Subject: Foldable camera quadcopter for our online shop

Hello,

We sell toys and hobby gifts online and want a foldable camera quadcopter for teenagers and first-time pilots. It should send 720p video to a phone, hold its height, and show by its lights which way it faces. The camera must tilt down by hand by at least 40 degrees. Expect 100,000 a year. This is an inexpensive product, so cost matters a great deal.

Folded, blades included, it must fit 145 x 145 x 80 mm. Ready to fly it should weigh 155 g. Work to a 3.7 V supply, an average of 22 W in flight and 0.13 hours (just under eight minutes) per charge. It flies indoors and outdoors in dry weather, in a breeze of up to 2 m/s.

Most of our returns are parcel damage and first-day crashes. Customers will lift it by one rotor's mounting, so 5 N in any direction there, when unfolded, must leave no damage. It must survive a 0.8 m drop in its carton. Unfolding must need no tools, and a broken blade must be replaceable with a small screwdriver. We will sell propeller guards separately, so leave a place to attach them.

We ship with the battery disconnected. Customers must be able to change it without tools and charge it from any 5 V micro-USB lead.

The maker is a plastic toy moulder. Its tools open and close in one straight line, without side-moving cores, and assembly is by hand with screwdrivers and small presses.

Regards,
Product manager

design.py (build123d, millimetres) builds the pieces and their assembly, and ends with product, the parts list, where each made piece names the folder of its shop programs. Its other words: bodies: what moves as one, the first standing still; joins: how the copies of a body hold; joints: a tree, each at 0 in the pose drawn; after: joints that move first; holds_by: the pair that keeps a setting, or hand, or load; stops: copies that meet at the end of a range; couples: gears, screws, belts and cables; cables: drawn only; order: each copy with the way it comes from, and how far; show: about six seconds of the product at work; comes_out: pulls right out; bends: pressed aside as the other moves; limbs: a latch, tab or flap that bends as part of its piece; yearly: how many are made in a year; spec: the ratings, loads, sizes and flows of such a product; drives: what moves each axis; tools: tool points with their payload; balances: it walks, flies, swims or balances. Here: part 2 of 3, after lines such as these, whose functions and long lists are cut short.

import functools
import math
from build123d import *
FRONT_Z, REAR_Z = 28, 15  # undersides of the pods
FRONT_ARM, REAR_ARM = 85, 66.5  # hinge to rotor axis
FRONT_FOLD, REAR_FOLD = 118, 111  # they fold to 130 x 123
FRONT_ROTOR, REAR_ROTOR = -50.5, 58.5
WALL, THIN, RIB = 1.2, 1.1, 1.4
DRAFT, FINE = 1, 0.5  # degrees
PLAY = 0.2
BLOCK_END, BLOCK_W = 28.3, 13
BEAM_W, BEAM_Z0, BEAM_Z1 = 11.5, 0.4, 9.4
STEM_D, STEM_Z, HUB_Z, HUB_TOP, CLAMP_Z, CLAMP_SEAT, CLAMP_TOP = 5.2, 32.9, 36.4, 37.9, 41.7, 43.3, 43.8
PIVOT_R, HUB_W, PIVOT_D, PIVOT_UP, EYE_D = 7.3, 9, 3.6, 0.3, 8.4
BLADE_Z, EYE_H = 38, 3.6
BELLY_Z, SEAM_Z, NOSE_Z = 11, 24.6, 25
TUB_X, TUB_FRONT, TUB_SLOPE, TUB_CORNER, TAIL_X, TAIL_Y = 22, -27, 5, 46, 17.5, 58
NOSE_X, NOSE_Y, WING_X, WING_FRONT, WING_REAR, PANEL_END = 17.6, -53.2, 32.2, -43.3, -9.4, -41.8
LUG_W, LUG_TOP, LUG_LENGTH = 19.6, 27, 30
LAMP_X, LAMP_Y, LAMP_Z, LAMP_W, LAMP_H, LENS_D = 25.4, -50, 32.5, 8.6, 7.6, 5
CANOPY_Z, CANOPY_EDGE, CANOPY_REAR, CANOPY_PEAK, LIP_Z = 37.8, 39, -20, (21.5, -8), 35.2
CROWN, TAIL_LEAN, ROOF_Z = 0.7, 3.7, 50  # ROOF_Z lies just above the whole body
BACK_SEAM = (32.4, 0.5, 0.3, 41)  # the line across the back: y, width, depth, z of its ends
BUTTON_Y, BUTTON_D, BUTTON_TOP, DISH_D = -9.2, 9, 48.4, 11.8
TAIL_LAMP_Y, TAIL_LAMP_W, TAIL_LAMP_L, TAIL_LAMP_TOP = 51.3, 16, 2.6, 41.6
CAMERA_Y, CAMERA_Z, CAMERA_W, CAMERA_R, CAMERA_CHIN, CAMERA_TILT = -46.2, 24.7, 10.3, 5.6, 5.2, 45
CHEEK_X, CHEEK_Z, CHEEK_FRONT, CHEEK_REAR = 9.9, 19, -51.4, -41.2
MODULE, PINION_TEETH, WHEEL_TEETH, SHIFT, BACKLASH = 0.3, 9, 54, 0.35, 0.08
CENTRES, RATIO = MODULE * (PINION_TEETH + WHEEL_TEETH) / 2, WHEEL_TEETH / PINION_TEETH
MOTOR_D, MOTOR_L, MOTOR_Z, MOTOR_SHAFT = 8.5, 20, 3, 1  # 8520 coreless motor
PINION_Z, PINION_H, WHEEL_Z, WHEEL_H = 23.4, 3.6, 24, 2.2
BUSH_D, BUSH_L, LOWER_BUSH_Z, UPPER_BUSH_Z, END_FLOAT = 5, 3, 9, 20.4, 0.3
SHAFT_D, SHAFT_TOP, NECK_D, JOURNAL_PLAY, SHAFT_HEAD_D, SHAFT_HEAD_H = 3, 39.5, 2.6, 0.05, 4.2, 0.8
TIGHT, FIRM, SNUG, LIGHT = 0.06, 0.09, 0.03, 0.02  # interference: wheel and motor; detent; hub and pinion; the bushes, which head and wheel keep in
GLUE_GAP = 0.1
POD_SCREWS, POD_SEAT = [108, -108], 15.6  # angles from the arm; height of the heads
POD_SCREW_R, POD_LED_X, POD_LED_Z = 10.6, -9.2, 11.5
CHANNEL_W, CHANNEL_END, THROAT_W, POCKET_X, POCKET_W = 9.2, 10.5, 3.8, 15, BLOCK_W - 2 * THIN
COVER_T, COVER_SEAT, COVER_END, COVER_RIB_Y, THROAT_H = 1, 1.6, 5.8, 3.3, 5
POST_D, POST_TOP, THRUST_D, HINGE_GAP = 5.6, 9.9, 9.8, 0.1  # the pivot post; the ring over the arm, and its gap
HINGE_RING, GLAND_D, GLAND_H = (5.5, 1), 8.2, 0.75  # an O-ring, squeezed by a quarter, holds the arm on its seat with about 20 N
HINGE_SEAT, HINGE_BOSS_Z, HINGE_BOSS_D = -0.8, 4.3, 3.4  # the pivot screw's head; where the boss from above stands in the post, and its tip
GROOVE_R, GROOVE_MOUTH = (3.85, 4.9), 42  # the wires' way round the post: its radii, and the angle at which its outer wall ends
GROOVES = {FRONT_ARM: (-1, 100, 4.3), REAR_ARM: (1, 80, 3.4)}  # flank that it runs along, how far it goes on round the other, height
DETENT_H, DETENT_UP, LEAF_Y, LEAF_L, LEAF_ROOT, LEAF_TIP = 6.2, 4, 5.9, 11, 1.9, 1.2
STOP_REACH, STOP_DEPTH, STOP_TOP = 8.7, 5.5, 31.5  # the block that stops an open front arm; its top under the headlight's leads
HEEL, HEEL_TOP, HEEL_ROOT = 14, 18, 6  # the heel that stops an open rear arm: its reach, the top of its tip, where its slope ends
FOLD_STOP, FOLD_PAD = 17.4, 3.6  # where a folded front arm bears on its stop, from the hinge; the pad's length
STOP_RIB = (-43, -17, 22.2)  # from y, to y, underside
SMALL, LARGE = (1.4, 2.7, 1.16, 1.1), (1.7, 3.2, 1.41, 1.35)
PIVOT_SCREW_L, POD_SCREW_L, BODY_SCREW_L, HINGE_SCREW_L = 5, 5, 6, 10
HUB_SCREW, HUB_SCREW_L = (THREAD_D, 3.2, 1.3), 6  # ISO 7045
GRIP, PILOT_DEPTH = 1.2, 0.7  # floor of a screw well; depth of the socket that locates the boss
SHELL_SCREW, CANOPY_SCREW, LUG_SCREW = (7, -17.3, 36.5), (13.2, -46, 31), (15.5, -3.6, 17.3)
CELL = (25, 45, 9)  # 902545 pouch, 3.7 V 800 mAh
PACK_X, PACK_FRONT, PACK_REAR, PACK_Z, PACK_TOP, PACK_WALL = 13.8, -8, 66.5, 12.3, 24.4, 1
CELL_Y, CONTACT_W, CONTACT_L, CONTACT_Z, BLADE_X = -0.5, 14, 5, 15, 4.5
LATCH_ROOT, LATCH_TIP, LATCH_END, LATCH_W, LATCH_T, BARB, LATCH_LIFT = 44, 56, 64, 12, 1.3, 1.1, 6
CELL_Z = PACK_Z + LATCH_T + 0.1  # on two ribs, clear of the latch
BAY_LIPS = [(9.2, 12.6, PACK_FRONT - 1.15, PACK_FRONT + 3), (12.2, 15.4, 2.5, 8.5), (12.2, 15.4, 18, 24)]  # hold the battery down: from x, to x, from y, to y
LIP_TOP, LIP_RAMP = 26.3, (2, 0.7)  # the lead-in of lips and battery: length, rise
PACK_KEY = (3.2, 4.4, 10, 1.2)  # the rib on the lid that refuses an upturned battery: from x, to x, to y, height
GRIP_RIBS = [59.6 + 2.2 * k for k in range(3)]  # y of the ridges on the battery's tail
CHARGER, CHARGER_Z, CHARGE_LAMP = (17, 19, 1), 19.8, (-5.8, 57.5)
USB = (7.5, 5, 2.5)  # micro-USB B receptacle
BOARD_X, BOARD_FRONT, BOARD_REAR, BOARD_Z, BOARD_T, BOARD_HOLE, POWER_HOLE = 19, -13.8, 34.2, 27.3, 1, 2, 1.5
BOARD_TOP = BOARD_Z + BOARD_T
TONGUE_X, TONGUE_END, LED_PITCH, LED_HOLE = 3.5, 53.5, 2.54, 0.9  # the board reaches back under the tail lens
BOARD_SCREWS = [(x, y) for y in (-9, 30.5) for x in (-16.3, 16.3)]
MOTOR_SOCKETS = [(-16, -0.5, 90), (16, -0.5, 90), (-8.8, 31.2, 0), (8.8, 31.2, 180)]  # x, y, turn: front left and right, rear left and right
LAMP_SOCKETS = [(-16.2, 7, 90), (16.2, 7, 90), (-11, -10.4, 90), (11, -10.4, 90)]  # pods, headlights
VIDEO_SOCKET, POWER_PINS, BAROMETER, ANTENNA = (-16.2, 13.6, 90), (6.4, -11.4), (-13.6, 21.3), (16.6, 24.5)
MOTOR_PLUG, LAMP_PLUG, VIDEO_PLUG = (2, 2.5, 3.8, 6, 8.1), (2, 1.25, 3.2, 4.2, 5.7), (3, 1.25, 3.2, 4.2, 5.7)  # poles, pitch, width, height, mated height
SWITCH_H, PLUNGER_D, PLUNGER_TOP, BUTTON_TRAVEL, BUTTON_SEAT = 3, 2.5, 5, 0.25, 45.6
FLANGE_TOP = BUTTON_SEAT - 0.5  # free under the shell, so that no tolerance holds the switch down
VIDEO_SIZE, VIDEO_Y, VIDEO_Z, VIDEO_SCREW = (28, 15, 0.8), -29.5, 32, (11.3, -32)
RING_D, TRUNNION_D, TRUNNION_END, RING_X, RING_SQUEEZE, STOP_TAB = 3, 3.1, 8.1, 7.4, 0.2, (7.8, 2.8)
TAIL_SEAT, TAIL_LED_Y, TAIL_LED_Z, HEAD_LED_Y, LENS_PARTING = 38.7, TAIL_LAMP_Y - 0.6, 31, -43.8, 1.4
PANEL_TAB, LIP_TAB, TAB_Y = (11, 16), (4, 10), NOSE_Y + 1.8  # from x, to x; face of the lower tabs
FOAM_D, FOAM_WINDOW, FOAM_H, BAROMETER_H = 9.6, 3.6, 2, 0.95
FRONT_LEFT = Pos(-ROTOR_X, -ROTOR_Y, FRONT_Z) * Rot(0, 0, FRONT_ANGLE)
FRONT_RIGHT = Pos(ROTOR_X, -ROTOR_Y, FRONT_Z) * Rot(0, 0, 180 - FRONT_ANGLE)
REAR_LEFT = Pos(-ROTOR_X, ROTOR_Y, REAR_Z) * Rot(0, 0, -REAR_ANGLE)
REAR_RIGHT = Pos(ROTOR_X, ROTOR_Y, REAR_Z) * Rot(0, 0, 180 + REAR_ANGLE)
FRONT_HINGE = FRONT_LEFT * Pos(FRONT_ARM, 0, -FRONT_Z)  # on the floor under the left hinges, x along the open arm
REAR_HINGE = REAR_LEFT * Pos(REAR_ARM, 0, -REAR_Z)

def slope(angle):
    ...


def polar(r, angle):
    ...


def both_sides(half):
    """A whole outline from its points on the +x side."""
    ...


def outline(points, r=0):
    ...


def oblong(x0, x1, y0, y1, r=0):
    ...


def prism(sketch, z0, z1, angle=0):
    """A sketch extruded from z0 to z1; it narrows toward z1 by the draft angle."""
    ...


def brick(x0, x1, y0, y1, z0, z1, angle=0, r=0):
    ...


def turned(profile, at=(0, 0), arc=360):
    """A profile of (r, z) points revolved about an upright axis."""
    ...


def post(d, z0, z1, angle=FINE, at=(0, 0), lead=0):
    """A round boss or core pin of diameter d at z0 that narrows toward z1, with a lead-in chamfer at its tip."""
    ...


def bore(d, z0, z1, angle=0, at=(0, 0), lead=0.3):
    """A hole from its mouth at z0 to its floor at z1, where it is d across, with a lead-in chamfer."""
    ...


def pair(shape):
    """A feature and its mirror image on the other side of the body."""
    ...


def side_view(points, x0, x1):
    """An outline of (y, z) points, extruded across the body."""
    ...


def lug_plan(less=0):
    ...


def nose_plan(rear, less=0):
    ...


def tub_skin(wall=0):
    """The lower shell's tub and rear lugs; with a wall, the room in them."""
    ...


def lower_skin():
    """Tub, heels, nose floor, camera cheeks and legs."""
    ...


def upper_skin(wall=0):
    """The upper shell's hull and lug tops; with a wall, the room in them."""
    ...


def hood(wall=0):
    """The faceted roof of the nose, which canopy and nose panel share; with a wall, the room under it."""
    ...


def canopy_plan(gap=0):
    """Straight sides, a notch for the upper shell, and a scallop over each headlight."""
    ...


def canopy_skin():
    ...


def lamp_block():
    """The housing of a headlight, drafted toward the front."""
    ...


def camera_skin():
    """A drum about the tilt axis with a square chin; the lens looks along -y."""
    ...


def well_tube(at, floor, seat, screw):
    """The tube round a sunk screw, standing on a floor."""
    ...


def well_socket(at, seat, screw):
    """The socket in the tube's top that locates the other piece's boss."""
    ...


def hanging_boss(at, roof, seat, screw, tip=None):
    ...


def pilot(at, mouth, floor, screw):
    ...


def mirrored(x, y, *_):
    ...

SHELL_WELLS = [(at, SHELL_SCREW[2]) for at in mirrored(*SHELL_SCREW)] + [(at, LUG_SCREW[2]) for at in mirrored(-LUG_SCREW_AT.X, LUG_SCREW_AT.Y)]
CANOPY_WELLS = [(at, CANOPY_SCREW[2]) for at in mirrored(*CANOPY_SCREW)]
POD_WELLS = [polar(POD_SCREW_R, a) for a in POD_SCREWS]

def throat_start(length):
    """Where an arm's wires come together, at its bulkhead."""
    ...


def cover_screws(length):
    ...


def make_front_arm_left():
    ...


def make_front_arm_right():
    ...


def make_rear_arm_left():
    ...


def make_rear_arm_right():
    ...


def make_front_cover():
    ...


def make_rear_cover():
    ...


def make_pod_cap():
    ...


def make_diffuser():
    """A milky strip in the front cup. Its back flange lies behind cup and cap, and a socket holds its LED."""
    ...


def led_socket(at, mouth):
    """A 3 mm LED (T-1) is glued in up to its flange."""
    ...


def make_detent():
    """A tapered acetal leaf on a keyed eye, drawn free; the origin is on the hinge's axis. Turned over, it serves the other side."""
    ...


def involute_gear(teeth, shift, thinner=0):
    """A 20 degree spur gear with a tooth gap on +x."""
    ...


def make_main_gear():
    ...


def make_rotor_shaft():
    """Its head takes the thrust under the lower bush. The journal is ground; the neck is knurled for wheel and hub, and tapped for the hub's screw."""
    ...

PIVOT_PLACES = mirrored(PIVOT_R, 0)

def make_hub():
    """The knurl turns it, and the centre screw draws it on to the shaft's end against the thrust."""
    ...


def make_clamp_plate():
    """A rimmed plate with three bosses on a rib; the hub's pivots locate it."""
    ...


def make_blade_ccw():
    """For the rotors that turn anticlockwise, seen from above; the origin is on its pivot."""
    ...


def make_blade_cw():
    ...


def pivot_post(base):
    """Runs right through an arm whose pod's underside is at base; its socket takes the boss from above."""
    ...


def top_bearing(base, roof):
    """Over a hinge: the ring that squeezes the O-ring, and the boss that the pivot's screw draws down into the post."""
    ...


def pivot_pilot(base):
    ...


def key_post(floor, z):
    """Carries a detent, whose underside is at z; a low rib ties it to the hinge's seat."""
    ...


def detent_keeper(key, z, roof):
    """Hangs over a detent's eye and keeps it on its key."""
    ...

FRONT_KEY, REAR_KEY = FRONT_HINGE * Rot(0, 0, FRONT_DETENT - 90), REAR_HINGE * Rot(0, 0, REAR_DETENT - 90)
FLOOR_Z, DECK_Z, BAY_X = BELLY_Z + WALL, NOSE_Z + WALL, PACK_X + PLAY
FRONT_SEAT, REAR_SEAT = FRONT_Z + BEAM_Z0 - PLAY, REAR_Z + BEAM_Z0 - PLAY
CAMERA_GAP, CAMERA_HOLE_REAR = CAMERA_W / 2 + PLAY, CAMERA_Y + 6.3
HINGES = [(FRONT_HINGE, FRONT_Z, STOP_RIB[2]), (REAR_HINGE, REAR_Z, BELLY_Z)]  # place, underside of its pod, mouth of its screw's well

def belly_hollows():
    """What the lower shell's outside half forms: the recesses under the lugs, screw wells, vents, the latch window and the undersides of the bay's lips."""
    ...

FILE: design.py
def make_lower_shell():
    stop = BEAM_W / 2 + 0.02
    folded_front, folded_rear = FRONT_HINGE * Rot(0, 0, -FRONT_FOLD), REAR_HINGE * Rot(0, 0, REAR_FOLD)
    with BuildSketch() as swept:
        edge = Vector(*polar(stop, REAR_FOLD - 90))
        add(outline([(0, 0), (0, stop), (-HEEL - 1, stop), (-HEEL - 1, -16), tuple(edge + Vector(*polar(19, REAR_FOLD + 180)))[:2], tuple(edge)[:2]]))
        Circle(stop + 0.85)
    with BuildPart() as p:
        add(lower_skin())
        add(tub_skin(WALL), mode=Mode.SUBTRACT)
        # Rear lugs: a pad under the arm, and walls that stop it open and folded
        with BuildPart(mode=Mode.PRIVATE) as lug:
            add(brick(-15, 15, -stop - WALL, 15, FLOOR_Z, REAR_SEAT).moved(folded_rear))
            add(brick(-15, -3.3, -stop - WALL - 0.15, -stop + 1, FLOOR_Z, SEAM_Z, FINE).moved(folded_rear))
            add(brick(-15, -1, stop - 1, 15, FLOOR_Z, SEAM_Z, FINE).moved(REAR_HINGE))
            add(prism(lug_plan(WALL / 2), SEAM_Z, BELLY_Z, DRAFT).moved(REAR_HINGE), mode=Mode.INTERSECT)
        add(pair(lug.part))
        add(pair(prism(swept.sketch, REAR_SEAT, SEAM_Z + 0.1, -FINE).moved(REAR_HINGE)), mode=Mode.SUBTRACT)
        ramp = outline([(-HEEL_ROOT, SEAM_Z), (-HEEL, HEEL_TOP), (-HEEL - 1, HEEL_TOP), (-HEEL - 1, SEAM_Z)])
        add(pair((Plane.XZ * prism(ramp, 0, -LUG_W)).moved(REAR_HINGE)), mode=Mode.SUBTRACT)
        with BuildPart(mode=Mode.PRIVATE) as keel:  # under the front pads
            y0, y1, low = STOP_RIB
            add(side_view([(y0, NOSE_Z), (y0 + 6, low), (y1 - 7, low), (y1, NOSE_Z)], WING_X - 4, WING_X))
            add(brick(WING_X - 3, WING_X - 0.8, y0 - 1, y1 + 1, NOSE_Z, low - 1, DRAFT), mode=Mode.INTERSECT)
        add(pair(keel.part) + pair(post(6.3, NOSE_Z, STOP_RIB[2], DRAFT).moved(FRONT_HINGE)))
        # Front hinges: a seat, a rim, a pad that ties the open stop to the pivot, and the folded stop
        with BuildPart(mode=Mode.PRIVATE) as wing:
            add(post(BEAM_W - 0.2, DECK_Z, FRONT_SEAT + PLAY).moved(FRONT_HINGE))
            add(brick(-WING_X, RIB - WING_X, PANEL_END + 0.1, WING_REAR, DECK_Z, FRONT_SEAT))
            add(brick(-WING_X, WALL - TUB_X, WING_REAR - RIB, WING_REAR, DECK_Z, FRONT_SEAT))
            add(brick(-STOP_REACH, 2.5, -stop - STOP_DEPTH + 1.5, 4, DECK_Z, FRONT_SEAT).moved(FRONT_HINGE))
            add(brick(-STOP_REACH, -2.5, -stop - STOP_DEPTH, -stop + 0.02, DECK_Z, CANOPY_Z - 0.5, FINE).moved(FRONT_HINGE))
            add(brick(-LAMP_X - 2.2, 0, NOSE_Y, WING_REAR, STOP_TOP, CANOPY_Z, -DRAFT), mode=Mode.SUBTRACT)
            far = -FOLD_STOP - FOLD_PAD / 2
            add([brick(far, x, y, stop + 3, DECK_Z, STOP_TOP, FINE).moved(folded_front) for x, y in ((far + FOLD_PAD, stop - 0.02), (-8, stop + 0.6))])
            add(brick(-WING_X - 1, WALL + 0.15 - WING_X, NOSE_Y, PANEL_END + 0.1, DECK_Z, CANOPY_Z, -DRAFT), mode=Mode.SUBTRACT)
            add(brick(-WING_X, 0, WING_FRONT + 0.3, WING_REAR, DECK_Z, CANOPY_Z, DRAFT), mode=Mode.INTERSECT)
        add(pair(wing.part))
        add(pair(post(BEAM_W - 0.3, REAR_SEAT, REAR_SEAT + PLAY).moved(REAR_HINGE)))
        add([side for hinge, base, _ in HINGES for side in pair(pivot_post(base).moved(hinge))])
        add(pair(key_post(DECK_Z, FRONT_Z + DETENT_UP).moved(FRONT_KEY)) + pair(key_post(FLOOR_Z, REAR_Z + DETENT_UP).moved(REAR_KEY)))
        # Battery bay, open to the tail
        add(pair(prism(outline([(BAY_X, TAIL_Y - 0.7), (BAY_X, PACK_FRONT), (CONTACT_W / 2 + 2, PACK_FRONT), (CONTACT_W / 2 + 2, PACK_FRONT - RIB), (BAY_X + RIB, PACK_FRONT - RIB), (BAY_X + RIB, TAIL_Y - 0.7)]), FLOOR_Z, SEAM_Z - 2.6, FINE)))
        add(prism(outline(both_sides([(BAY_X + 0.05, TAIL_Y - 2), (BAY_X + 0.05, TAIL_Y - 0.9), (BAY_X + 0.6, TAIL_Y + 0.3)])), FLOOR_Z, SEAM_Z, -FINE), mode=Mode.SUBTRACT)
        add([side for lip in BAY_LIPS for side in pair(brick(*lip, FLOOR_Z, LIP_TOP, FINE))])
        # Ribs behind and under the power socket take the push on battery and button
        add([brick(-SHELL_SCREW[0], SHELL_SCREW[0], BOARD_FRONT - 1.5, BOARD_FRONT + 0.25, FLOOR_Z, SEAM_Z - 2.6, FINE), brick(-RIB / 2, RIB / 2, BOARD_FRONT, PACK_FRONT - 1, FLOOR_Z, CONTACT_Z + 0.3)])
        for x0, x1, top in ((BAY_X + 0.7, TUB_X - 0.7, BOARD_Z - 0.4), (BOARD_X + 0.3, TUB_X - 0.8, STOP_TOP - 1)):  # buttresses behind the folded front stops
            add(pair(brick(x0, x1, WING_REAR - 3.2, WING_REAR - 0.3, FLOOR_Z, top, FINE)))
        add(pair(brick(TUB_X - 1.4, TUB_X + 0.5, WING_REAR - 3, WING_REAR - 0.5, DECK_Z, STOP_TOP - 1, FINE)))
        # Posts for the boards, and wells for the screws
        add([post(3.9, FLOOR_Z, BOARD_Z, at=at) for at in BOARD_SCREWS] + [post(3.9, DECK_Z, VIDEO_Z, at=at) for at in mirrored(*VIDEO_SCREW)])
        add([pilot(at, BOARD_Z, BOARD_Z - BODY_SCREW_L, LARGE) for at in BOARD_SCREWS] + [pilot(at, VIDEO_Z, DECK_Z, LARGE) for at in mirrored(*VIDEO_SCREW)], mode=Mode.SUBTRACT)
        add([well_tube(at, FLOOR_Z, seat, LARGE) for at, seat in SHELL_WELLS] + [well_tube(at, DECK_Z, seat, LARGE) for at, seat in CANOPY_WELLS])
        add([well_socket(at, seat, LARGE) for at, seat in SHELL_WELLS + CANOPY_WELLS] + belly_hollows(), mode=Mode.SUBTRACT)
        # Camera: the gap between the cheeks, and seats for its trunnions and friction rings
        add(brick(-CAMERA_GAP, CAMERA_GAP, NOSE_Y - 1, CAMERA_HOLE_REAR, CHEEK_Z - 1, DECK_Z + 0.1, -FINE), mode=Mode.SUBTRACT)
        for r, x0, x1 in ((TRUNNION_D / 2 + 0.1, 0, RING_X), (TRUNNION_D / 2 + 1 - RING_SQUEEZE, RING_X - 0.75, TRUNNION_END + 0.2)):
            with BuildPart(mode=Mode.PRIVATE) as seat:
                with BuildSketch(Plane.YZ.offset(x0)), Locations((CAMERA_Y, CAMERA_Z)):
                    Circle(r)
                    Polygon((-r, 0), (r, 0), (r, 1), (r + 0.3, 1.5), (-r - 0.3, 1.5), (-r, 1), align=None)
                extrude(amount=x1 - x0)
            add(pair(seat.part), mode=Mode.SUBTRACT)
        add(pair(brick(PANEL_TAB[0] - 0.1, PANEL_TAB[1] + 0.1, TAB_Y - 0.05, TAB_Y + THIN + 0.1, NOSE_Z, DECK_Z)), mode=Mode.SUBTRACT)
    return p.part


CANOPY_TAB = (10.5, 15.5, 44.8, 46)  # from x, to x, underside, top
SCOOP = [(19, 12), (16.2, 0), (17.9, -6.8)]


def shell_front():
    """What is cut from the front of the upper shell's side walls, where the arms come out."""
    return brick(-WING_X, WING_X, NOSE_Y, CANOPY_PEAK[1] + 0.3, SEAM_Z - 1, 43.9, DRAFT)


def key_notch():
    """Lets the battery's key through the tail wall."""
    x0, x1, _, high = PACK_KEY
    return brick(x0 - 0.4, x1 + 0.4, TAIL_Y - 3, TAIL_Y + 1, SEAM_Z, PACK_TOP + high + 0.3, 3)


def make_upper_shell():
    with BuildPart(mode=Mode.PRIVATE) as inner:
        add([hanging_boss(at, ROOF_Z if seat > SEAM_Z else LUG_TOP - 0.3, seat, LARGE) for at, seat in SHELL_WELLS])
        add(post(DISH_D + 1.8, ROOF_Z, BUTTON_SEAT, DRAFT, (0, BUTTON_Y)))
        add(brick(-TAIL_LAMP_W / 2 - 1, TAIL_LAMP_W / 2 + 1, TAIL_LAMP_Y - 2.4, TAIL_LAMP_Y + 2.4, 45, TAIL_SEAT, DRAFT))
        add(pair(brick(5.5, 6.9, 37, 47.5, 46, PACK_TOP + PLAY, FINE)))  # lead the battery in and hold it down
        add(side_view([(44, SEAM_Z), (47.5, SEAM_Z), (47.5, SEAM_Z + 2)], -7, 7), mode=Mode.SUBTRACT)
        add(pair(brick(*CANOPY_TAB[:2], CANOPY_REAR, CANOPY_REAR + 2.4, ROOF_Z, CANOPY_TAB[3] + 0.05)))
        with BuildPart(mode=Mode.PRIVATE) as backing:
            add(prism(outline([(22, 14), (18.2, 14), (15, 0.5), (17.2, -9.5), (19.6, -7), (22, -5)]), 40, ROOF_Z))
            add(upper_skin(WALL).moved(Pos(0, 0, -0.8)), mode=Mode.SUBTRACT)
        add(pair(backing.part))
        add(upper_skin(WALL / 2) + brick(-WING_X, WING_X, 0, TAIL_Y, 0, SEAM_Z), mode=Mode.INTERSECT)
    with BuildPart(mode=Mode.PRIVATE) as scoop:
        add(prism(outline(SCOOP), 40, ROOF_Z))
        add(upper_skin().moved(Pos(0, 0, -0.9)), mode=Mode.SUBTRACT)
    with BuildPart(mode=Mode.PRIVATE) as seam:
        y, wide, deep, low = BACK_SEAM
        add(brick(-TUB_X, TUB_X, y - wide / 2, y + wide / 2, low, ROOF_Z))
        add(upper_skin().moved(Pos(0, 0, -deep)), mode=Mode.SUBTRACT)
    with BuildPart() as p:
        add(upper_skin())
        add(upper_skin(WALL), mode=Mode.SUBTRACT)
        add([shell_front(), prism(canopy_plan(0.1), 43.8, ROOF_Z)], mode=Mode.SUBTRACT)
        add(inner.part - prism(canopy_plan(0.1), 43.8, ROOF_Z))
        add(pair(top_bearing(REAR_Z, LUG_TOP - THIN).moved(REAR_HINGE)) + pair(detent_keeper(REAR_KEY, REAR_Z, LUG_TOP - THIN)))
        add(pair(scoop.part), mode=Mode.SUBTRACT)
        add([pilot(at, seat + GRIP, seat + BODY_SCREW_L + 2, LARGE) for at, seat in SHELL_WELLS] + pair(pivot_pilot(REAR_Z).moved(REAR_HINGE)), mode=Mode.SUBTRACT)
        add(seam.part, mode=Mode.SUBTRACT)
        add(key_notch(), mode=Mode.SUBTRACT)
        hole = BUTTON_D / 2 + PLAY
        add(turned([(0, BUTTON_SEAT), (hole + 0.3, BUTTON_SEAT), (hole, BUTTON_SEAT + 0.3), (hole, 47.1), (DISH_D / 2 - 0.4, 47.1), (DISH_D / 2 + 0.3, 49), (0, 49)], (0, BUTTON_Y)), mode=Mode.SUBTRACT)
        add(prism(tail_lamp_plan(GLUE_GAP / 2), TAIL_SEAT, 45), mode=Mode.SUBTRACT)
    return p.part


def tail_lamp_plan(more=0):
    return oblong(-TAIL_LAMP_W / 2 - more, TAIL_LAMP_W / 2 + more, TAIL_LAMP_Y - TAIL_LAMP_L / 2 - more, TAIL_LAMP_Y + TAIL_LAMP_L / 2 + more, 0.6)


def make_canopy():
    with BuildPart(mode=Mode.PRIVATE) as room:
        add(prism(outline(both_sides([(WING_X, NOSE_Y + 0.9), (WING_X, WING_REAR - THIN), (CANOPY_PEAK[0] + 0.3, CANOPY_PEAK[1] - 1.2), (CANOPY_PEAK[0] + 0.3, 0)])), NOSE_Z, ROOF_Z, FINE))
        add(hood(WALL), mode=Mode.INTERSECT)
    tab = Rot(CAMERA_TILT, 0, 0) * Pos(0, *STOP_TAB)
    with BuildPart(mode=Mode.PRIVATE) as inner:
        add([hanging_boss(at, ROOF_Z, seat, LARGE) for at, seat in CANOPY_WELLS])
        add(pair(top_bearing(FRONT_Z, 46).moved(FRONT_HINGE)) + pair(detent_keeper(FRONT_KEY, FRONT_Z, 46)))
        # Keepers over the camera's trunnions and friction rings, and its stop
        add(pair(brick(CAMERA_GAP + 0.05, TRUNNION_END + 0.3, CAMERA_Y - 1.3, CAMERA_Y + 1.3, 46, CAMERA_Z + TRUNNION_D / 2 + 1 - RING_SQUEEZE, FINE)))
        add(pair(brick(CAMERA_GAP + 0.25, RING_X - 0.7, CAMERA_Y - 1.1, CAMERA_Y + 1.1, CAMERA_Z + TRUNNION_D / 2 + 1, CAMERA_Z + TRUNNION_D / 2 + 0.1)))
        add(brick(-5.2, 5.2, CAMERA_Y + tab.position.Y - 0.65, CAMERA_Y + tab.position.Y + 0.65, 46, CAMERA_Z + tab.position.Z, FINE))
        add(hood(PLAY + 0.1), mode=Mode.INTERSECT)
    with BuildPart() as p:
        add(canopy_skin())
        add(room.part, mode=Mode.SUBTRACT)
        add(inner.part)
        add(pair(brick(*CANOPY_TAB[:2], CANOPY_REAR - 2.5, CANOPY_REAR + 2.2, *CANOPY_TAB[2:])))  # lie under the upper shell
        add([pilot(at, seat + GRIP, seat + BODY_SCREW_L + 3, LARGE) for at, seat in CANOPY_WELLS] + pair(pivot_pilot(FRONT_Z).moved(FRONT_HINGE)), mode=Mode.SUBTRACT)
    return p.part


def nose_room(wall=WALL):
    """The room behind the nose panel, drafted along y."""
    with BuildPart() as p:
        add(prism(nose_plan(WING_FRONT + 6, wall), NOSE_Z - 1, ROOF_Z))
        add(hood(wall), mode=Mode.INTERSECT)
    return p.part


def lamp_hole():
    r = (LENS_D + GLUE_GAP) / 2
    return Pos(LAMP_X, 0, LAMP_Z) * (Plane.XZ * turned([(0, 43), (r + 0.3, 43), (r + 0.25, 45.9), (r, 46.5), (r, -LAMP_Y - 0.8), (r - 0.38, -LAMP_Y - 0.8), (r - 0.38, -LAMP_Y - 0.3), (r - 0.08, -LAMP_Y), (0, -LAMP_Y)]))


def make_nose_panel():
    with BuildSketch() as arch:
        with BuildLine():
            Polyline((4.9, 27.4), (4.9, NOSE_Z), (-4.9, NOSE_Z), (-4.9, 27.4))
            ThreePointArc((-4.9, 27.4), (0, 28.7), (4.9, 27.4))
        make_face()
    with BuildPart() as p:
        add(Plane.XZ * prism(outline(both_sides([(WING_X, DECK_Z), (WING_X, ROOF_Z)])), -PANEL_END, -NOSE_Y, FINE))
        add(prism(nose_plan(PANEL_END + 1), NOSE_Z, ROOF_Z), mode=Mode.INTERSECT)
        add(hood(), mode=Mode.INTERSECT)
        add(pair(lamp_block()))
        add(nose_room(), mode=Mode.SUBTRACT)
        with BuildPart(mode=Mode.PRIVATE) as above:
            add(prism(canopy_plan(0.1), LIP_Z - 0.1, ROOF_Z))
            add(pair(brick(NOSE_X + 0.15, WING_X + 2, NOSE_Y, 0, NOSE_Z, CANOPY_Z - 0.1)), mode=Mode.SUBTRACT)
        add(above.part, mode=Mode.SUBTRACT)
        with BuildPart(mode=Mode.PRIVATE) as sleeve:
            add(Pos(LAMP_X, 0, LAMP_Z) * (Plane.XZ * post(LENS_D + 2.3, -LAMP_Y - 0.5, 46.2, DRAFT)))
        add(pair(sleeve.part))
        add(pair(lamp_hole()), mode=Mode.SUBTRACT)
        add(Plane.XZ * prism(arch.sketch, -NOSE_Y, -NOSE_Y - WALL), mode=Mode.SUBTRACT)
        # Tabs go into the floor and behind the canopy's lip
        add(pair(brick(*PANEL_TAB, NOSE_Y + WALL - 0.05, TAB_Y + THIN, DECK_Z, DECK_Z + RIB)) + pair(brick(*PANEL_TAB, TAB_Y, TAB_Y + THIN, NOSE_Z, DECK_Z)))
        add(pair(brick(*LIP_TAB, NOSE_Y + WALL - 0.05, NOSE_Y + WALL + THIN, LIP_Z - 2.5, LIP_Z + 2)))
    return p.part


def make_headlight_lens():
    """Its LED enters at z = 0; it shines along +z."""
    length, r = HEAD_LED_Y - 1 - LAMP_Y - 0.8, LENS_D / 2
    with BuildPart() as p:
        with BuildSketch(Plane.XZ):
            with BuildLine():
                Polyline((0.3, length + 1.6), (0, length + 1.6), (0, 0), (r - 0.03, 0), (r, LENS_PARTING), (r, length - 0.2), (r - 0.15, length), (r - 0.4, length), (r - 0.42, length + 0.7))
                RadiusArc((r - 0.42, length + 0.7), (0.3, length + 1.6), -2.9)
            make_face()
        revolve(axis=Axis.Z)
        add(led_socket((0, 0), 0), mode=Mode.SUBTRACT)
    return p.part


def make_tail_lens():
    """Its hood comes down over the LED on the board, and does not touch it."""
    at = (0, TAIL_LED_Y)
    with BuildPart() as p:
        add(prism(tail_lamp_plan(), TAIL_SEAT, TAIL_LAMP_TOP))
        fillet(p.edges().group_by(Axis.Z)[-1], 0.45)
        add(brick(-TAIL_LAMP_W / 2 - 0.7, TAIL_LAMP_W / 2 + 0.7, TAIL_LAMP_Y - 2.2, TAIL_LAMP_Y + 2.2, TAIL_SEAT, TAIL_SEAT - THIN, 3, 0.5))
        add(post(5.9, TAIL_SEAT, TAIL_LED_Z + 3.5, at=at))
        add(bore(3.7, TAIL_LED_Z + 3.5, TAIL_SEAT - 1.5, DRAFT, at), mode=Mode.SUBTRACT)
    return p.part


def make_power_button():
    """Its stem stands on the switch's plunger; a flange keeps it under the shell."""
    r, foot, plunger = BUTTON_D / 2, BOARD_TOP + SWITCH_H + 0.6, BOARD_TOP + PLUNGER_TOP
    with BuildPart() as p:
        add(turned([(0, FLANGE_TOP - THIN), (r + 0.9, FLANGE_TOP - THIN), (r + 0.9, FLANGE_TOP), (r, FLANGE_TOP), (r - 0.05, BUTTON_TOP - 0.2), (r - 1, BUTTON_TOP + 0.6), (0, BUTTON_TOP + 0.6)]))
        add(post(BUTTON_D - 2, FLANGE_TOP - THIN, BUTTON_TOP - 0.9, DRAFT), mode=Mode.SUBTRACT)
        add(post(4.8, BUTTON_TOP - 0.9, foot))
        add([bore(PLUNGER_D + 0.1, foot, plunger, lead=0.2), post(1.7, plunger, BUTTON_TOP - 0.9)], mode=Mode.SUBTRACT)
        with BuildSketch(Plane.XY.offset(BUTTON_TOP + 0.6)):  # an open ring and a bar
            Circle(3.1)
            Circle(2.4, mode=Mode.SUBTRACT)
            add(oblong(-1.3, 1.3, -r, 0), mode=Mode.SUBTRACT)
            add(oblong(-0.3, 0.3, -3.1, -0.4))
        extrude(amount=-0.3, mode=Mode.SUBTRACT)
    return p.part


# Camera: the origin is on the tilt axis.


def camera_room():
    """For an 8 x 8 module with an M5 lens, put in from behind."""
    with BuildPart() as p:
        add(Plane.XZ * brick(-4.12, 4.12, -4.12, 4.12, -2, 1.3, FINE))
        add(Plane.XZ * turned([(0, 1.3), (2.6, 1.3), (2.55, 4.2), (1.75, 4.2), (1.75, CAMERA_R + 0.9), (0, CAMERA_R + 0.9)]))
    return p.part


def make_camera_housing():
    with BuildPart() as p:
        add(camera_skin())
        add(pair(Plane.YZ * post(TRUNNION_D, 4.5, TRUNNION_END, 0, lead=0.3)))
        add(camera_room(), mode=Mode.SUBTRACT)
    return p.part


def make_camera_back():
    """Holds the module in; its two tabs are the tilt stops."""
    reach, top = STOP_TAB
    with BuildPart() as p:
        add(Plane.XZ * brick(-CAMERA_W / 2, CAMERA_W / 2, 0.05 - CAMERA_CHIN, CAMERA_R - 0.05, -2, -3.1, 3))
        add(Plane.XZ * brick(-4, 4, -4, 4, -2, -1.25, 5))
        with BuildPart(mode=Mode.PRIVATE) as tab:
            add(Plane.XZ * brick(3.4, 4.9, DECK_Z - CAMERA_Z - 0.04, CAMERA_R - 0.2, -3.1, -reach, FINE))
            add(side_view([(3.1, CAMERA_R - 0.2), (reach, top), (reach, CAMERA_R), (3.1, CAMERA_R)], 3, 5), mode=Mode.SUBTRACT)
        add(pair(tab.part))
        add(brick(-3.2, 3.2, 1, 3.1, 1.3, 2.4), mode=Mode.SUBTRACT)  # flat cable
    return p.part


# Battery

PACK_RIM = PACK_TOP - PACK_WALL


def pack_plan(less=0):
    return oblong(less - PACK_X, PACK_X - less, PACK_FRONT + less, PACK_REAR - less, 1.5 - less)


CHARGER_FRONT, USB_Z = PACK_REAR - PACK_WALL - 0.15 - CHARGER[1], CHARGER_Z + CHARGER[2]


def pack_windows():
    """Notches in the tray's rim: for the contact block in front, and the charging socket behind."""
    return [
        brick(-CONTACT_W / 2 - 0.1, CONTACT_W / 2 + 0.1, PACK_FRONT - 1, PACK_FRONT + 2, CONTACT_Z, PACK_RIM, -FINE),
        brick(-USB[0] / 2 - 0.15, USB[0] / 2 + 0.15, PACK_REAR - 2, PACK_REAR + 1, USB_Z - 0.1, PACK_RIM, -FINE),
    ]


def make_battery_case():
    """A tray with a latch tongue in its floor. The tongue runs on under the ribbed tail, so that the pinch that draws the battery also frees it."""
    floor, cell_end, ledge = PACK_Z + PACK_WALL, CELL_Y + CELL[1], LATCH_W / 2 + 1.3
    with BuildPart() as p:
        add(prism(pack_plan(), PACK_RIM, PACK_Z, FINE))
        chamfer(p.edges().group_by(Axis.Z)[0], 0.4)
        add([side for y in GRIP_RIBS for side in pair(brick(PACK_X - 0.6, PACK_X + 0.6, y - 0.6, y + 0.6, PACK_RIM, PACK_Z + 1, FINE, 0.3))])
        add([prism(pack_plan(PACK_WALL), PACK_RIM, floor, FINE), *pack_windows()], mode=Mode.SUBTRACT)
        add(pair(brick(CONTACT_W / 2 + 0.2, PACK_X - 0.6, PACK_FRONT + 2.2, PACK_FRONT + 3.3, floor, PACK_RIM - 1.2, FINE)))  # back up the contact block
        add(pair(brick(ledge, ledge + 3.7, cell_end + 0.6, CHARGER_FRONT - 0.05, floor, PACK_RIM - 1.2, FINE)))  # locate the cell, and take the charging plug's push
        add([side for y in (CHARGER_FRONT - 0.5, PACK_REAR - 3.5) for side in pair(brick(ledge + 0.1, ledge + 1.2, y, y + 3, floor, CHARGER_Z, FINE))])  # carry the charging board
        add(pair(brick(ledge + 0.2, CELL[0] / 2 - 1.7, CELL_Y, cell_end, floor, CELL_Z)))  # carry the cell
        add(side_view([(LATCH_ROOT - 3, floor), (LATCH_ROOT - 1, PACK_Z + LATCH_T), (LATCH_END, PACK_Z + LATCH_T), (LATCH_END, floor)], -LATCH_W / 2, LATCH_W / 2))
        with BuildSketch(Plane.XY.offset(PACK_Z)):
            add(oblong(-LATCH_W / 2 - 1, LATCH_W / 2 + 1, LATCH_ROOT, LATCH_END + 1, 0.4))
            add(oblong(-LATCH_W / 2, LATCH_W / 2, LATCH_ROOT - 1, LATCH_END), mode=Mode.SUBTRACT)
        extrude(amount=PACK_WALL, mode=Mode.SUBTRACT)
        add(side_view([(LATCH_TIP - 5.5, PACK_Z), (LATCH_TIP, PACK_Z), (LATCH_TIP, PACK_Z - BARB), (LATCH_TIP - 1.2, PACK_Z - BARB)], -LATCH_W / 2, LATCH_W / 2))
        add([brick(1 - LATCH_W / 2, LATCH_W / 2 - 1, y - 1.1, y, PACK_Z, PACK_Z - BARB, 5) for y in GRIP_RIBS])  # the release tab's ridges
    return p.part


def make_battery_lid():
    (x0, x1, key_end, high), (length, rise) = PACK_KEY, LIP_RAMP
    with BuildPart() as p:
        add(prism(pack_plan(), PACK_RIM, PACK_TOP, 3))
        chamfer(p.edges().group_by(Axis.Z)[-1], 0.3)
        add(side_view([(PACK_FRONT, PACK_TOP - rise / 2), (PACK_FRONT + length / 2, PACK_TOP), (PACK_FRONT, PACK_TOP)], -PACK_X, PACK_X), mode=Mode.SUBTRACT)
        add(brick(x0, x1, PACK_FRONT + 0.4, key_end, PACK_TOP - 0.5, PACK_TOP + high, 2, 0.4))
        add(pair(brick(PACK_X - 2.1, PACK_X - PACK_WALL - 0.05, PACK_FRONT + 4, PACK_REAR - 2, PACK_RIM, PACK_RIM - 0.7, 10)))  # locate it for welding
        add(pair(brick(USB[0] / 2 + 1, 9, PACK_REAR - 2.2, PACK_REAR - PACK_WALL - 0.1, PACK_RIM, USB_Z + 0.05, DRAFT)))  # and, with the next, hold the charging board down
        add(brick(-3, 3, CHARGER_FRONT + 0.5, CHARGER_FRONT + 1.6, PACK_RIM, USB_Z + 0.05, DRAFT))
        add([brick(-10, 10, y - 0.6, y + 0.6, PACK_TOP, PACK_TOP + 0.7, 15) for y in GRIP_RIBS])  # finger grip
        add(post(1.6, PACK_RIM, PACK_TOP, DRAFT, CHARGE_LAMP), mode=Mode.SUBTRACT)  # shows the charging lamp
    return p.part


def pole_places(plug):
    return [((k - (plug[0] - 1) / 2) * plug[1], 0) for k in range(plug[0])]


def on_board(x, y, turn):
    return Pos(x, y, BOARD_TOP) * Rot(0, 0, turn)


def board_plan():
    return outline(both_sides([(BOARD_X, BOARD_FRONT), (BOARD_X, BOARD_REAR), (TONGUE_X, BOARD_REAR), (TONGUE_X, TONGUE_END)]), 1)


def make_flight_board():
    """The bare board, underside at z = 0; the holes for small leads and vias are in its copper layout only"""
    with BuildPart() as p:
        add(prism(board_plan(), 0, BOARD_T))
        for places, d in ((BOARD_SCREWS, BOARD_HOLE), (mirrored(*POWER_PINS), POWER_HOLE), (mirrored(LED_PITCH / 2, TAIL_LED_Y), LED_HOLE)):
            with Locations(*((x, y, BOARD_T) for x, y in places)):
                Hole(d / 2)
    return p.part

def make_barometer_foam():
    """A ring of open-cell foam, stuck to the board round the barometer, which stands free in its window and breathes through its wall."""
    with BuildPart() as p:
        with BuildSketch():
            Circle(FOAM_D / 2)
            Circle(FOAM_WINDOW / 2, mode=Mode.SUBTRACT)
        extrude(amount=FOAM_H)
    return p.part


def make_foam_lid():
    """Stuck on the ring, 1 mm clear of the barometer's port, it keeps off rotor wash and light."""
    with BuildPart() as p:
        with BuildSketch():
            Circle(FOAM_D / 2)
        extrude(amount=FOAM_H)
    return p.part


# Bought parts


def pan_screw(screw, length, tapping=True):
    d, head, high = screw[:3]
    tip = [(0.15, -length), (d / 2, 0.8 * d - length)] if tapping else [(d / 2 - 0.2, -length), (d / 2, 0.2 - length)]
    with BuildPart() as p:
        add(turned([(0, -length), *tip, (d / 2, 0), (head / 2, 0), (head / 2, 0.58 * high), (0.35 * head, high), (0, high)]))
        add([Rot(0, 0, a) * brick(-0.27 * head, 0.27 * head, -0.17, 0.17, high, 0.35 * high) for a in (0, 90)], mode=Mode.SUBTRACT)
    return p.part


def make_motor_can():
    with BuildPart() as p:
        add(turned([(0, 0), (MOTOR_D / 2 - 0.3, 0), (MOTOR_D / 2, 0.3), (MOTOR_D / 2, MOTOR_L - 0.3), (MOTOR_D / 2 - 0.3, MOTOR_L), (0, MOTOR_L)]))
        add(post(MOTOR_SHAFT + 0.04, MOTOR_L, 2, 0), mode=Mode.SUBTRACT)
    return p.part


def make_motor_rotor():
    with BuildPart() as p:
        add(post(MOTOR_SHAFT, 2.05, PINION_Z + PINION_H - MOTOR_Z, 0, lead=0.1))
    return p.part


def make_pinion():
    with BuildPart() as p:
        extrude(involute_gear(PINION_TEETH, SHIFT), amount=PINION_H, dir=(0, 0, 1))
        add(post(MOTOR_SHAFT - SNUG, 0, PINION_H, 0), mode=Mode.SUBTRACT)
    return p.part


def make_bush():
    r, R = SHAFT_D / 2, BUSH_D / 2
    with BuildPart() as p:
        add(turned([(r + 0.15, 0), (R - 0.15, 0), (R, 0.15), (R, BUSH_L - 0.15), (R - 0.15, BUSH_L), (r + 0.15, BUSH_L), (r, BUSH_L - 0.15), (r, 0.15)]))
    return p.part


def make_led():
    with BuildPart() as p:
        add(turned([(0, 0), (1.9, 0), (1.9, 1), (1.5, 1), (1.5, 3.66), (1.2, 4.55), (0.65, 5.02), (0, 5.16)]))
        add([brick(x - 0.25, x + 0.25, -0.25, 0.25, 0, -4) for x in (-1.25, 1.25)])
    return p.part


def o_ring(inside, cord):
    with BuildPart() as p:
        Torus((inside + cord) / 2, cord / 2)
    return p.part


def plug_plan(plug, more):
    """The outline of a keyed plug: its key is a rib on one side."""
    x, y = (plug[0] - 1) * plug[1] / 2 + 0.75 * plug[1] + more, plug[2] / 2 - 0.7 + more
    return outline([(-x, -y), (x, -y), (x, y), (0.4 + more, y), (0.4 + more, y + 0.3), (-0.4 - more, y + 0.3), (-0.4 - more, y), (-x, y)])


def socket_housing(plug):
    x = (plug[0] - 1) * plug[1] / 2 + max(plug[1], 1.5)
    with BuildPart() as p:
        add(brick(-x, x, -plug[2] / 2, plug[2] / 2, 0, plug[3]))
        add(prism(plug_plan(plug, 0), 1.2, plug[3]), mode=Mode.SUBTRACT)
    return p.part


def plug_housing(plug):
    x = (plug[0] - 1) * plug[1] / 2 + max(plug[1], 1.5) - 0.25
    with BuildPart() as p:
        add([prism(plug_plan(plug, 0.02), 1.2, plug[4]), brick(-x, x, -plug[2] / 2, plug[2] / 2, plug[3] + 0.1, plug[4])])
    return p.part


def make_switch_base():
    with BuildPart() as p:
        add(brick(-2.25, 2.25, -2.25, 2.25, 0, SWITCH_H))
        add(post(PLUNGER_D + 0.1, SWITCH_H, 1 - BUTTON_TRAVEL, 0), mode=Mode.SUBTRACT)
    return p.part


def make_switch_plunger():
    with BuildPart() as p:
        add(post(PLUNGER_D, 1, PLUNGER_TOP, 0, lead=0.15))
    return p.part


def make_barometer():
    with BuildPart() as p:
        add(brick(-1, 1, -1.25, 1.25, 0, BAROMETER_H))
    return p.part


def make_power_socket():
    """Hangs under the flight board; its two blades enter the battery."""
    with BuildPart() as p:
        add(brick(-8.2, 8.2, BOARD_FRONT + 0.4, PACK_FRONT - PLAY, CONTACT_Z + 0.5, BOARD_Z))
        tip = PACK_FRONT + 4
        add(pair(side_view([(PACK_FRONT - PLAY, 17), (tip - 1, 17), (tip, 17.7), (tip, 20.3), (tip - 1, 21), (PACK_FRONT - PLAY, 21)], BLADE_X - 0.25, BLADE_X + 0.25)))
    return p.part


def make_contact_block():
    with BuildPart() as p:
        add(brick(-CONTACT_W / 2, CONTACT_W / 2, PACK_FRONT, PACK_FRONT + CONTACT_L, CONTACT_Z, PACK_RIM))
        add(brick(-CONTACT_W / 2 - 1.5, CONTACT_W / 2 + 1.5, PACK_FRONT + 1.15, PACK_FRONT + 2.15, CONTACT_Z, PACK_RIM))
        add(pair(brick(BLADE_X - 0.26, BLADE_X + 0.26, PACK_FRONT, PACK_FRONT + 4.3, 16.7, 21.3)), mode=Mode.SUBTRACT)
        add(pair(Plane.XZ * brick(BLADE_X - 0.8, BLADE_X + 0.8, 16.1, 21.9, -PACK_FRONT, -PACK_FRONT - 0.7, 38)), mode=Mode.SUBTRACT)  # lead-ins
    return p.part


def make_protection_board():
    with BuildPart() as p:
        add(brick(-11, 11, PACK_FRONT + CONTACT_L, PACK_FRONT + CONTACT_L + 1.2, 14.5, 21.5))
    return p.part


def make_charging_board():
    """Charger chip, lamp, and a micro-USB B receptacle with its 6.9 x 1.85 mouth at the battery's tail."""
    (w, length, _), (wide, deep, high), mouth = CHARGER, USB, PACK_REAR - 0.1
    with BuildPart() as p:
        add(brick(-w / 2, w / 2, CHARGER_FRONT, CHARGER_FRONT + length, CHARGER_Z, USB_Z))
        add([brick(-2.5, 2.5, CHARGER_FRONT + 5, CHARGER_FRONT + 9, USB_Z, USB_Z + 1.6), post(1.2, USB_Z, USB_Z + 0.7, 0, CHARGE_LAMP)])
        add(brick(-wide / 2, wide / 2, mouth - deep, mouth, USB_Z, USB_Z + high))
        opening = [(2.7, USB_Z + 0.3), (3.45, USB_Z + 1.05), (3.45, USB_Z + 2.15)]
        add(Plane.XZ * prism(outline(both_sides(opening)), -mouth, 3.6 - mouth), mode=Mode.SUBTRACT)
        add(brick(-2.5, 2.5, mouth - 3.6, mouth - 0.8, USB_Z + 1.25, USB_Z + 1.85))
    return p.part


def make_cell():
    w, length, t = CELL
    with BuildPart() as p:
        add(brick(-w / 2, w / 2, CELL_Y, CELL_Y + length, CELL_Z, CELL_Z + t))
        fillet(p.edges().filter_by(Axis.Y), 1.5)
    return p.part


def make_cell_tab():
    """Folded twice between the cell's end and the protection board."""
    with BuildPart() as p:
        near, t = PACK_FRONT + CONTACT_L + 1.2, 0.2
        add([brick(-2, 2, near, near + t, 15.5, 18), brick(-2, 2, near, CELL_Y, 18 - t, 18), brick(-2, 2, CELL_Y - t, CELL_Y, 18 - t, 20.3)])
    return p.part


def make_video_board():
    w, length, t = VIDEO_SIZE
    with BuildPart() as p:
        add(brick(-w / 2, w / 2, -length / 2, length / 2, 0, t, r=1))
        add([brick(-7.5, 7.5, -3, 5.5, t, t + 2.2), brick(-4.5, 4.5, -length / 2, 3 - length / 2, t, t + 1.2)])  # shield can, flat cable socket
        add([post(BOARD_HOLE, 0, t, 0, (x, y - VIDEO_Y)) for x, y in mirrored(*VIDEO_SCREW)], mode=Mode.SUBTRACT)
    return p.part


def make_camera_module():
    """It looks along +z."""
    with BuildPart() as p:
        add(brick(-4, 4, -4, 4, -1.25, 1.3))
        add(turned([(0, 1.3), (2.5, 1.3), (2.5, 4.1), (1.7, 4.1), (1.7, CAMERA_R + 0.3), (1, CAMERA_R + 0.7), (0, CAMERA_R + 0.85)]))
    return p.part


# Places of the copies. Rotor stations: name, frame, angle of the hub, arm length, side, and the way it turns (1: anticlockwise).
STATIONS = [
    ("front left", FRONT_LEFT, FRONT_ROTOR, FRONT_ARM, -1, 1),
    ("front right", FRONT_RIGHT, 180 - FRONT_ROTOR, FRONT_ARM, 1, -1),
    ("rear left", REAR_LEFT, REAR_ROTOR, REAR_ARM, -1, -1),
    ("rear right", REAR_RIGHT, 180 - REAR_ROTOR, REAR_ARM, 1, 1),
]
PODS = [s[1] for s in STATIONS]
HUBS = [Pos(frame.position) * Rot(0, 0, angle) for _, frame, angle, *_ in STATIONS]
PIVOTS = [[hub * Rot(0, 0, a) * Pos(PIVOT_R, 0, BLADE_Z) for a in (0, 180)] for hub in HUBS]
CAMERA = Pos(0, CAMERA_Y, CAMERA_Z)
UPSIDE_DOWN = Rot(180, 0, 0)
MOTOR_WIRE, LAMP_WIRE, FLAT_CABLE = 0.8, 0.5, 0.3


def detent_places(key, z):
    left = key * Pos(0, 0, z + DETENT_UP + DETENT_H / 2)
    return [left, Rot(0, 180, 0) * key * Pos(0, 0, -z - DETENT_UP - DETENT_H / 2)]


def spot(frame, x=0, y=0, z=0):
    return [round(v, 3) for v in (frame * Pos(x, y, z)).position]


def wire(d, colour, corners, side=-1):
    """A wire through (body, point) corners, bent at 3.3 diameters; side 1 mirrors it to the right."""
    points, through = [Vector(-side * x, y, z) for _, (x, y, z) in corners], []
    ways = [(b - a).normalized() for a, b in zip(points, points[1:])]
    for k, (body, _) in enumerate(corners):
        before, after = ways[max(k - 1, 0)], ways[min(k, len(ways) - 1)]
        run = 3.3 * d * slope(before.get_angle(after) / 2)
        ends = [(points[k] - before * run, before), (points[k] + after * run, after)] if run > 0.05 else [(points[k], after)]
        through += [[body, [round(v, 2) for v in at], [round(v, 3) for v in way]] for at, way in ends]
    return {"d": d, "finish": f"{colour} plastic", "through": through}


def on_frame(*points):
    return [("frame", p) for p in points]


def into_plug(socket, plug, pole, height):
    """The last two corners of a wire that comes down into a plug."""
    x, y, z = spot(on_board(*socket), *pole_places(plug)[pole], plug[4])
    return on_frame((x, y, height), (x, y, z))


def along_arm(arm, frame, length, lane, spread, z):
    """Corners along an arm's channel, past the cover's screws, and round the pivot in its groove, at height z."""
    side, middle, high = GROOVES[length][0], sum(GROOVE_R) / 2, 3.7
    way = [(BLOCK_END - 2, spread, high), (throat_start(length) - 6.8, spread, high), (throat_start(length) - 1.5, lane, high), (length - 7.5, side * 0.9, z)]
    for angle in range(135, 0, -30):
        x, y = polar(middle + 0.13, side * angle)
        way.append((length + x, y, z))
    return [(arm, spot(frame, *p)) for p in way]


def cables():
    out = []
    for name, _, _, length, side, turn in STATIONS:
        front, arm = name.startswith("front"), f"{name} arm"
        frame = FRONT_LEFT if front else REAR_LEFT
        for pole, colour in enumerate(("red", "blue") if turn > 0 else ("white", "black")):
            s, z = 2 * pole - 1, 1.9 + 0.85 * pole
            way = [(arm, spot(frame, x, 0.45 * s, up)) for x, up in ((CENTRES - 1.9, MOTOR_Z), (CENTRES - 0.6, 2.15), (POCKET_X + 1.5, 2.15))]
            way += along_arm(arm, frame, length, 0.5 * s - 0.6, 2.3 * s, z)
            # Each wire has a loop in the body that gives the 9 mm which folding winds up.
            if front:
                x, low, top = pole - 18.9, 21.5, 39.4 + pole
                way += on_frame(spot(frame, length + 7.5, 0.4, z), (x - 0.3, -22.3, FRONT_Z + z), (x, -21.6, low), (x, -15.8, low), (x, -15.8, top)) + into_plug(MOTOR_SOCKETS[0], MOTOR_PLUG, pole, top)
            else:
                way += on_frame(spot(frame, length + 7.5, 0.3, z), spot(frame, length + 19, 0.5, z), (-18.4, 36.6 + pole, REAR_Z + z), (-17.4, 38 + pole, 29 - pole), (-12.5 + pole, 46.5, 33 - pole), (-10.1 + 1.5 * pole, 38, 39.5))
                way += into_plug(MOTOR_SOCKETS[2], MOTOR_PLUG, pole, 39.5)
            out.append(wire(MOTOR_WIRE, colour, way, side))
        for pole, colour in enumerate(("red", "black") if front else ()):
            s = 2 * pole - 1
            z, lane = 2.15 + 0.3 * s, POCKET_W / 2 - 0.55
            cup = [(POD_LED_X, 1.25 * s, POD_LED_Z - 4), (POD_LED_X, 1.25 * s, z), (-4, lane + 0.3, z), (POCKET_X, lane, z), (POCKET_X + 7, lane, 3.7 + 0.3 * s)]
            z, x, top = 3.7 + 0.27 * s, -16.8 + 0.3 * s, 41.6 + 0.3 * s
            way = [(arm, spot(frame, *p)) for p in cup] + along_arm(arm, frame, length, 1.05 + 0.3 * s, 3.7 + 0.3 * s, z)
            way += on_frame(spot(frame, length + 7.5, 0.4, z), (x - 0.3, -22, FRONT_Z + z), (x, -21.6, 21.5), (x, -15.8, 21.5), (x, -15.8, top)) + into_plug(LAMP_SOCKETS[0], LAMP_PLUG, pole, top)
            out.append(wire(LAMP_WIRE, colour, way, side))
            x, z = -LAMP_X - 1.25 * s, 39 + 0.3 * s
            way = on_frame((x, HEAD_LED_Y + 4, LAMP_Z), (x, HEAD_LED_Y + 5.8, LAMP_Z), (x + 1.2, HEAD_LED_Y + 6.3, z), (-12, -36.5, z), (-11.6, -16, z))
            out.append(wire(LAMP_WIRE, colour, way + into_plug(LAMP_SOCKETS[2], LAMP_PLUG, pole, z), side))
    for colour, side, x, z in (("red", -1, 12.4, 13.65), ("black", 1, 12.4, 13.65), ("yellow", 1, 11.8, 13.56)):  # charging: plus, minus, thermistor
        start, end = PACK_FRONT + CONTACT_L + 0.6, CHARGER_FRONT + 5 + 3 * (12.4 - x)
        way = [(-11, start, z + 1.2), (-x, start + 1.5, z), (-x, end - 2, z), (-x, end, USB_Z + 1), (1.5 - CHARGER[0] / 2, end, USB_Z + 1), (2.5 - CHARGER[0] / 2, end, USB_Z)]
        out.append(wire(LAMP_WIRE, colour, [("battery", p) for p in way], side))
    for pole, colour in enumerate(("red", "yellow", "black")):
        x, y = -13.4 + 0.6 * pole, VIDEO_Y + 3.5 + 1.25 * pole
        way = on_frame((x, y, VIDEO_Z + VIDEO_SIZE[2]), (x, y, 36), (x, VIDEO_SOCKET[1] - 5 + 1.25 * pole, 36))
        out.append(wire(LAMP_WIRE, colour, way + into_plug(VIDEO_SOCKET, VIDEO_PLUG, pole, 36)))
    # Two quarter-wave antennas, and the camera's flat cable
    out.append(wire(LAMP_WIRE, "white", on_frame((*ANTENNA, BOARD_TOP), (*ANTENNA, 38), (10, 6, 43))))
    out.append(wire(LAMP_WIRE, "grey", on_frame((9.5, VIDEO_Y + 5, VIDEO_Z + VIDEO_SIZE[2]), (9.5, VIDEO_Y + 5, 41), (-8, VIDEO_Y - 9, 41))))
    edge, z = VIDEO_Y - VIDEO_SIZE[1] / 2, VIDEO_Z + VIDEO_SIZE[2] + 0.6
    way = [("camera", (0, CAMERA_Y + y, CAMERA_Z + 1.85)) for y in (1.25, 3.6)] + on_frame((0, edge - 1, CAMERA_Z + 2.4), (0, edge - 3.2, z), (0, edge, z))
    return out + [wire(FLAT_CABLE, "brown", way)]


if __name__ == "__main__":
    cap, gear, shaft, hub, clamp, detent = make_pod_cap(), make_main_gear(), make_rotor_shaft(), make_hub(), make_clamp_plate(), make_detent()
    can, rotor, pinion, bush, led, ring = make_motor_can(), make_motor_rotor(), make_pinion(), make_bush(), make_led(), o_ring(RING_D, 1)
    blade_ccw, blade_cw, diffuser, lens = make_blade_ccw(), make_blade_cw(), make_diffuser(), make_headlight_lens()
    front_cover, rear_cover, tab = make_front_cover(), make_rear_cover(), make_cell_tab()
    pivot_screw, pod_screw, body_screw = pan_screw(LARGE, PIVOT_SCREW_L), pan_screw(SMALL, POD_SCREW_L), pan_screw(LARGE, BODY_SCREW_L)
    hub_screw, hinge_screw, hinge_ring = pan_screw(HUB_SCREW, HUB_SCREW_L, tapping=False), pan_screw(LARGE, HINGE_SCREW_L), o_ring(*HINGE_RING)
    motor_socket, motor_plug, lamp_socket, lamp_plug = socket_housing(MOTOR_PLUG), plug_housing(MOTOR_PLUG), socket_housing(LAMP_PLUG), plug_housing(LAMP_PLUG)
    assembly = Compound(children=[
        Pos() * make_lower_shell(),  # Lower shell-1
        Pos() * make_upper_shell(),  # Upper shell-1
        Pos() * make_canopy(),  # Canopy-1
        Pos() * make_nose_panel(),  # Nose panel-1
        Pos(0, BUTTON_Y) * make_power_button(),  # Power button-1
        Pos() * make_tail_lens(),  # Tail lens-1
        Pos(0, TAIL_LED_Y, TAIL_LED_Z) * led,  # Tail LED-1
        *[Pos(x, HEAD_LED_Y - 1, LAMP_Z) * Rot(90, 0, 0) * lens for x in (-LAMP_X, LAMP_X)],  # Headlight lens
        *[Pos(x, HEAD_LED_Y, LAMP_Z) * Rot(90, 0, 0) * led for x in (-LAMP_X, LAMP_X)],  # Headlight LED
        FRONT_LEFT * make_front_arm_left(),  # Front arm left-1
        FRONT_RIGHT * make_front_arm_right(),  # Front arm right-1
        REAR_LEFT * make_rear_arm_left(),  # Rear arm left-1
        REAR_RIGHT * make_rear_arm_right(),  # Rear arm right-1
        *[pod * front_cover for pod in PODS[:2]],  # Front cover
        *[pod * rear_cover for pod in PODS[2:]],  # Rear cover
        *[pod * Pos(*at, COVER_SEAT) * UPSIDE_DOWN * pod_screw for _, pod, _, length, *_ in STATIONS for at in cover_screws(length)],  # Cover screw
        *[place * detent for place in detent_places(FRONT_KEY, FRONT_Z) + detent_places(REAR_KEY, REAR_Z)],  # Detent
        *[pod * Pos(length, 0, BEAM_Z1 + HINGE_GAP - GLAND_H / 2) * hinge_ring for _, pod, _, length, *_ in STATIONS],  # Hinge ring
        *[pod * Pos(length, 0, HINGE_SEAT) * UPSIDE_DOWN * hinge_screw for _, pod, _, length, *_ in STATIONS],  # Hinge screw
        *[pod * cap for pod in PODS],  # Pod cap
        *[pod * diffuser for pod in PODS[:2]],  # Diffuser
        *[pod * Pos(POD_LED_X, 0, POD_LED_Z) * Rot(0, 0, 90) * led for pod in PODS[:2]],  # Pod LED
        *[PODS[k] * Pos(CENTRES, 0, MOTOR_Z) * can for k in (0, 3)],  # Motor can CW
        *[PODS[k] * Pos(CENTRES, 0, MOTOR_Z) * can for k in (1, 2)],  # Motor can CCW
        *[PODS[k] * Pos(CENTRES, 0, MOTOR_Z) * rotor for k in (0, 3)],  # Motor rotor CW
        *[PODS[k] * Pos(CENTRES, 0, MOTOR_Z) * rotor for k in (1, 2)],  # Motor rotor CCW
        *[pod * Pos(CENTRES, 0, PINION_Z) * pinion for pod in PODS],  # Pinion
        *[pod * gear for pod in PODS],  # Main gear
        *[pod * shaft for pod in PODS],  # Rotor shaft
        *[pod * Pos(0, 0, z) * bush for pod in PODS for z in (LOWER_BUSH_Z, UPPER_BUSH_Z)],  # Bush
        *[pod * Pos(*at, POD_SEAT) * UPSIDE_DOWN * pod_screw for pod in PODS for at in POD_WELLS],  # Pod screw
        *[place * hub for place in HUBS],  # Hub
        *[place * clamp for place in HUBS],  # Clamp plate
        *[place * Pos(0, 0, CLAMP_SEAT) * hub_screw for place in HUBS],  # Hub screw
        *[place * Pos(*at, CLAMP_SEAT) * pivot_screw for place in HUBS for at in PIVOT_PLACES],  # Pivot screw
        *[place * blade_ccw for place in PIVOTS[0] + PIVOTS[3]],  # Blade CCW
        *[place * blade_cw for place in PIVOTS[1] + PIVOTS[2]],  # Blade CW
        CAMERA * make_camera_housing(),  # Camera housing-1
        CAMERA * make_camera_back(),  # Camera back-1
        CAMERA * Rot(90, 0, 0) * make_camera_module(),  # Camera module-1
        *[CAMERA * Pos(x, 0, 0) * Rot(0, 90, 0) * ring for x in (-RING_X, RING_X)],  # Friction ring
        Pos(0, VIDEO_Y, VIDEO_Z) * make_video_board(),  # Video board-1
        Pos(0, 0, BOARD_Z) * make_flight_board(),  # Flight board-1
        Pos() * make_power_socket(),  # Power socket-1
        Pos(0, BUTTON_Y, BOARD_TOP) * make_switch_base(),  # Switch base-1
        Pos(0, BUTTON_Y, BOARD_TOP) * make_switch_plunger(),  # Switch plunger-1
        Pos(*BAROMETER, BOARD_TOP) * make_barometer(),  # Barometer-1
        Pos(*BAROMETER, BOARD_TOP) * make_barometer_foam(),  # Barometer foam-1
        Pos(*BAROMETER, BOARD_TOP + FOAM_H) * make_foam_lid(),  # Foam lid-1
        *[on_board(*at) * motor_socket for at in MOTOR_SOCKETS],  # Motor socket
        *[on_board(*at) * motor_plug for at in MOTOR_SOCKETS],  # Motor plug
        *[on_board(*at) * lamp_socket for at in LAMP_SOCKETS],  # Lamp socket
        *[on_board(*at) * lamp_plug for at in LAMP_SOCKETS],  # Lamp plug
        on_board(*VIDEO_SOCKET) * socket_housing(VIDEO_PLUG),  # Video socket-1
        on_board(*VIDEO_SOCKET) * plug_housing(VIDEO_PLUG),  # Video plug-1
        *[Pos(*at, BOARD_TOP) * body_screw for at in BOARD_SCREWS],  # Board screw
        *[Pos(*at, VIDEO_Z + VIDEO_SIZE[2]) * body_screw for at in mirrored(*VIDEO_SCREW)],  # Board screw
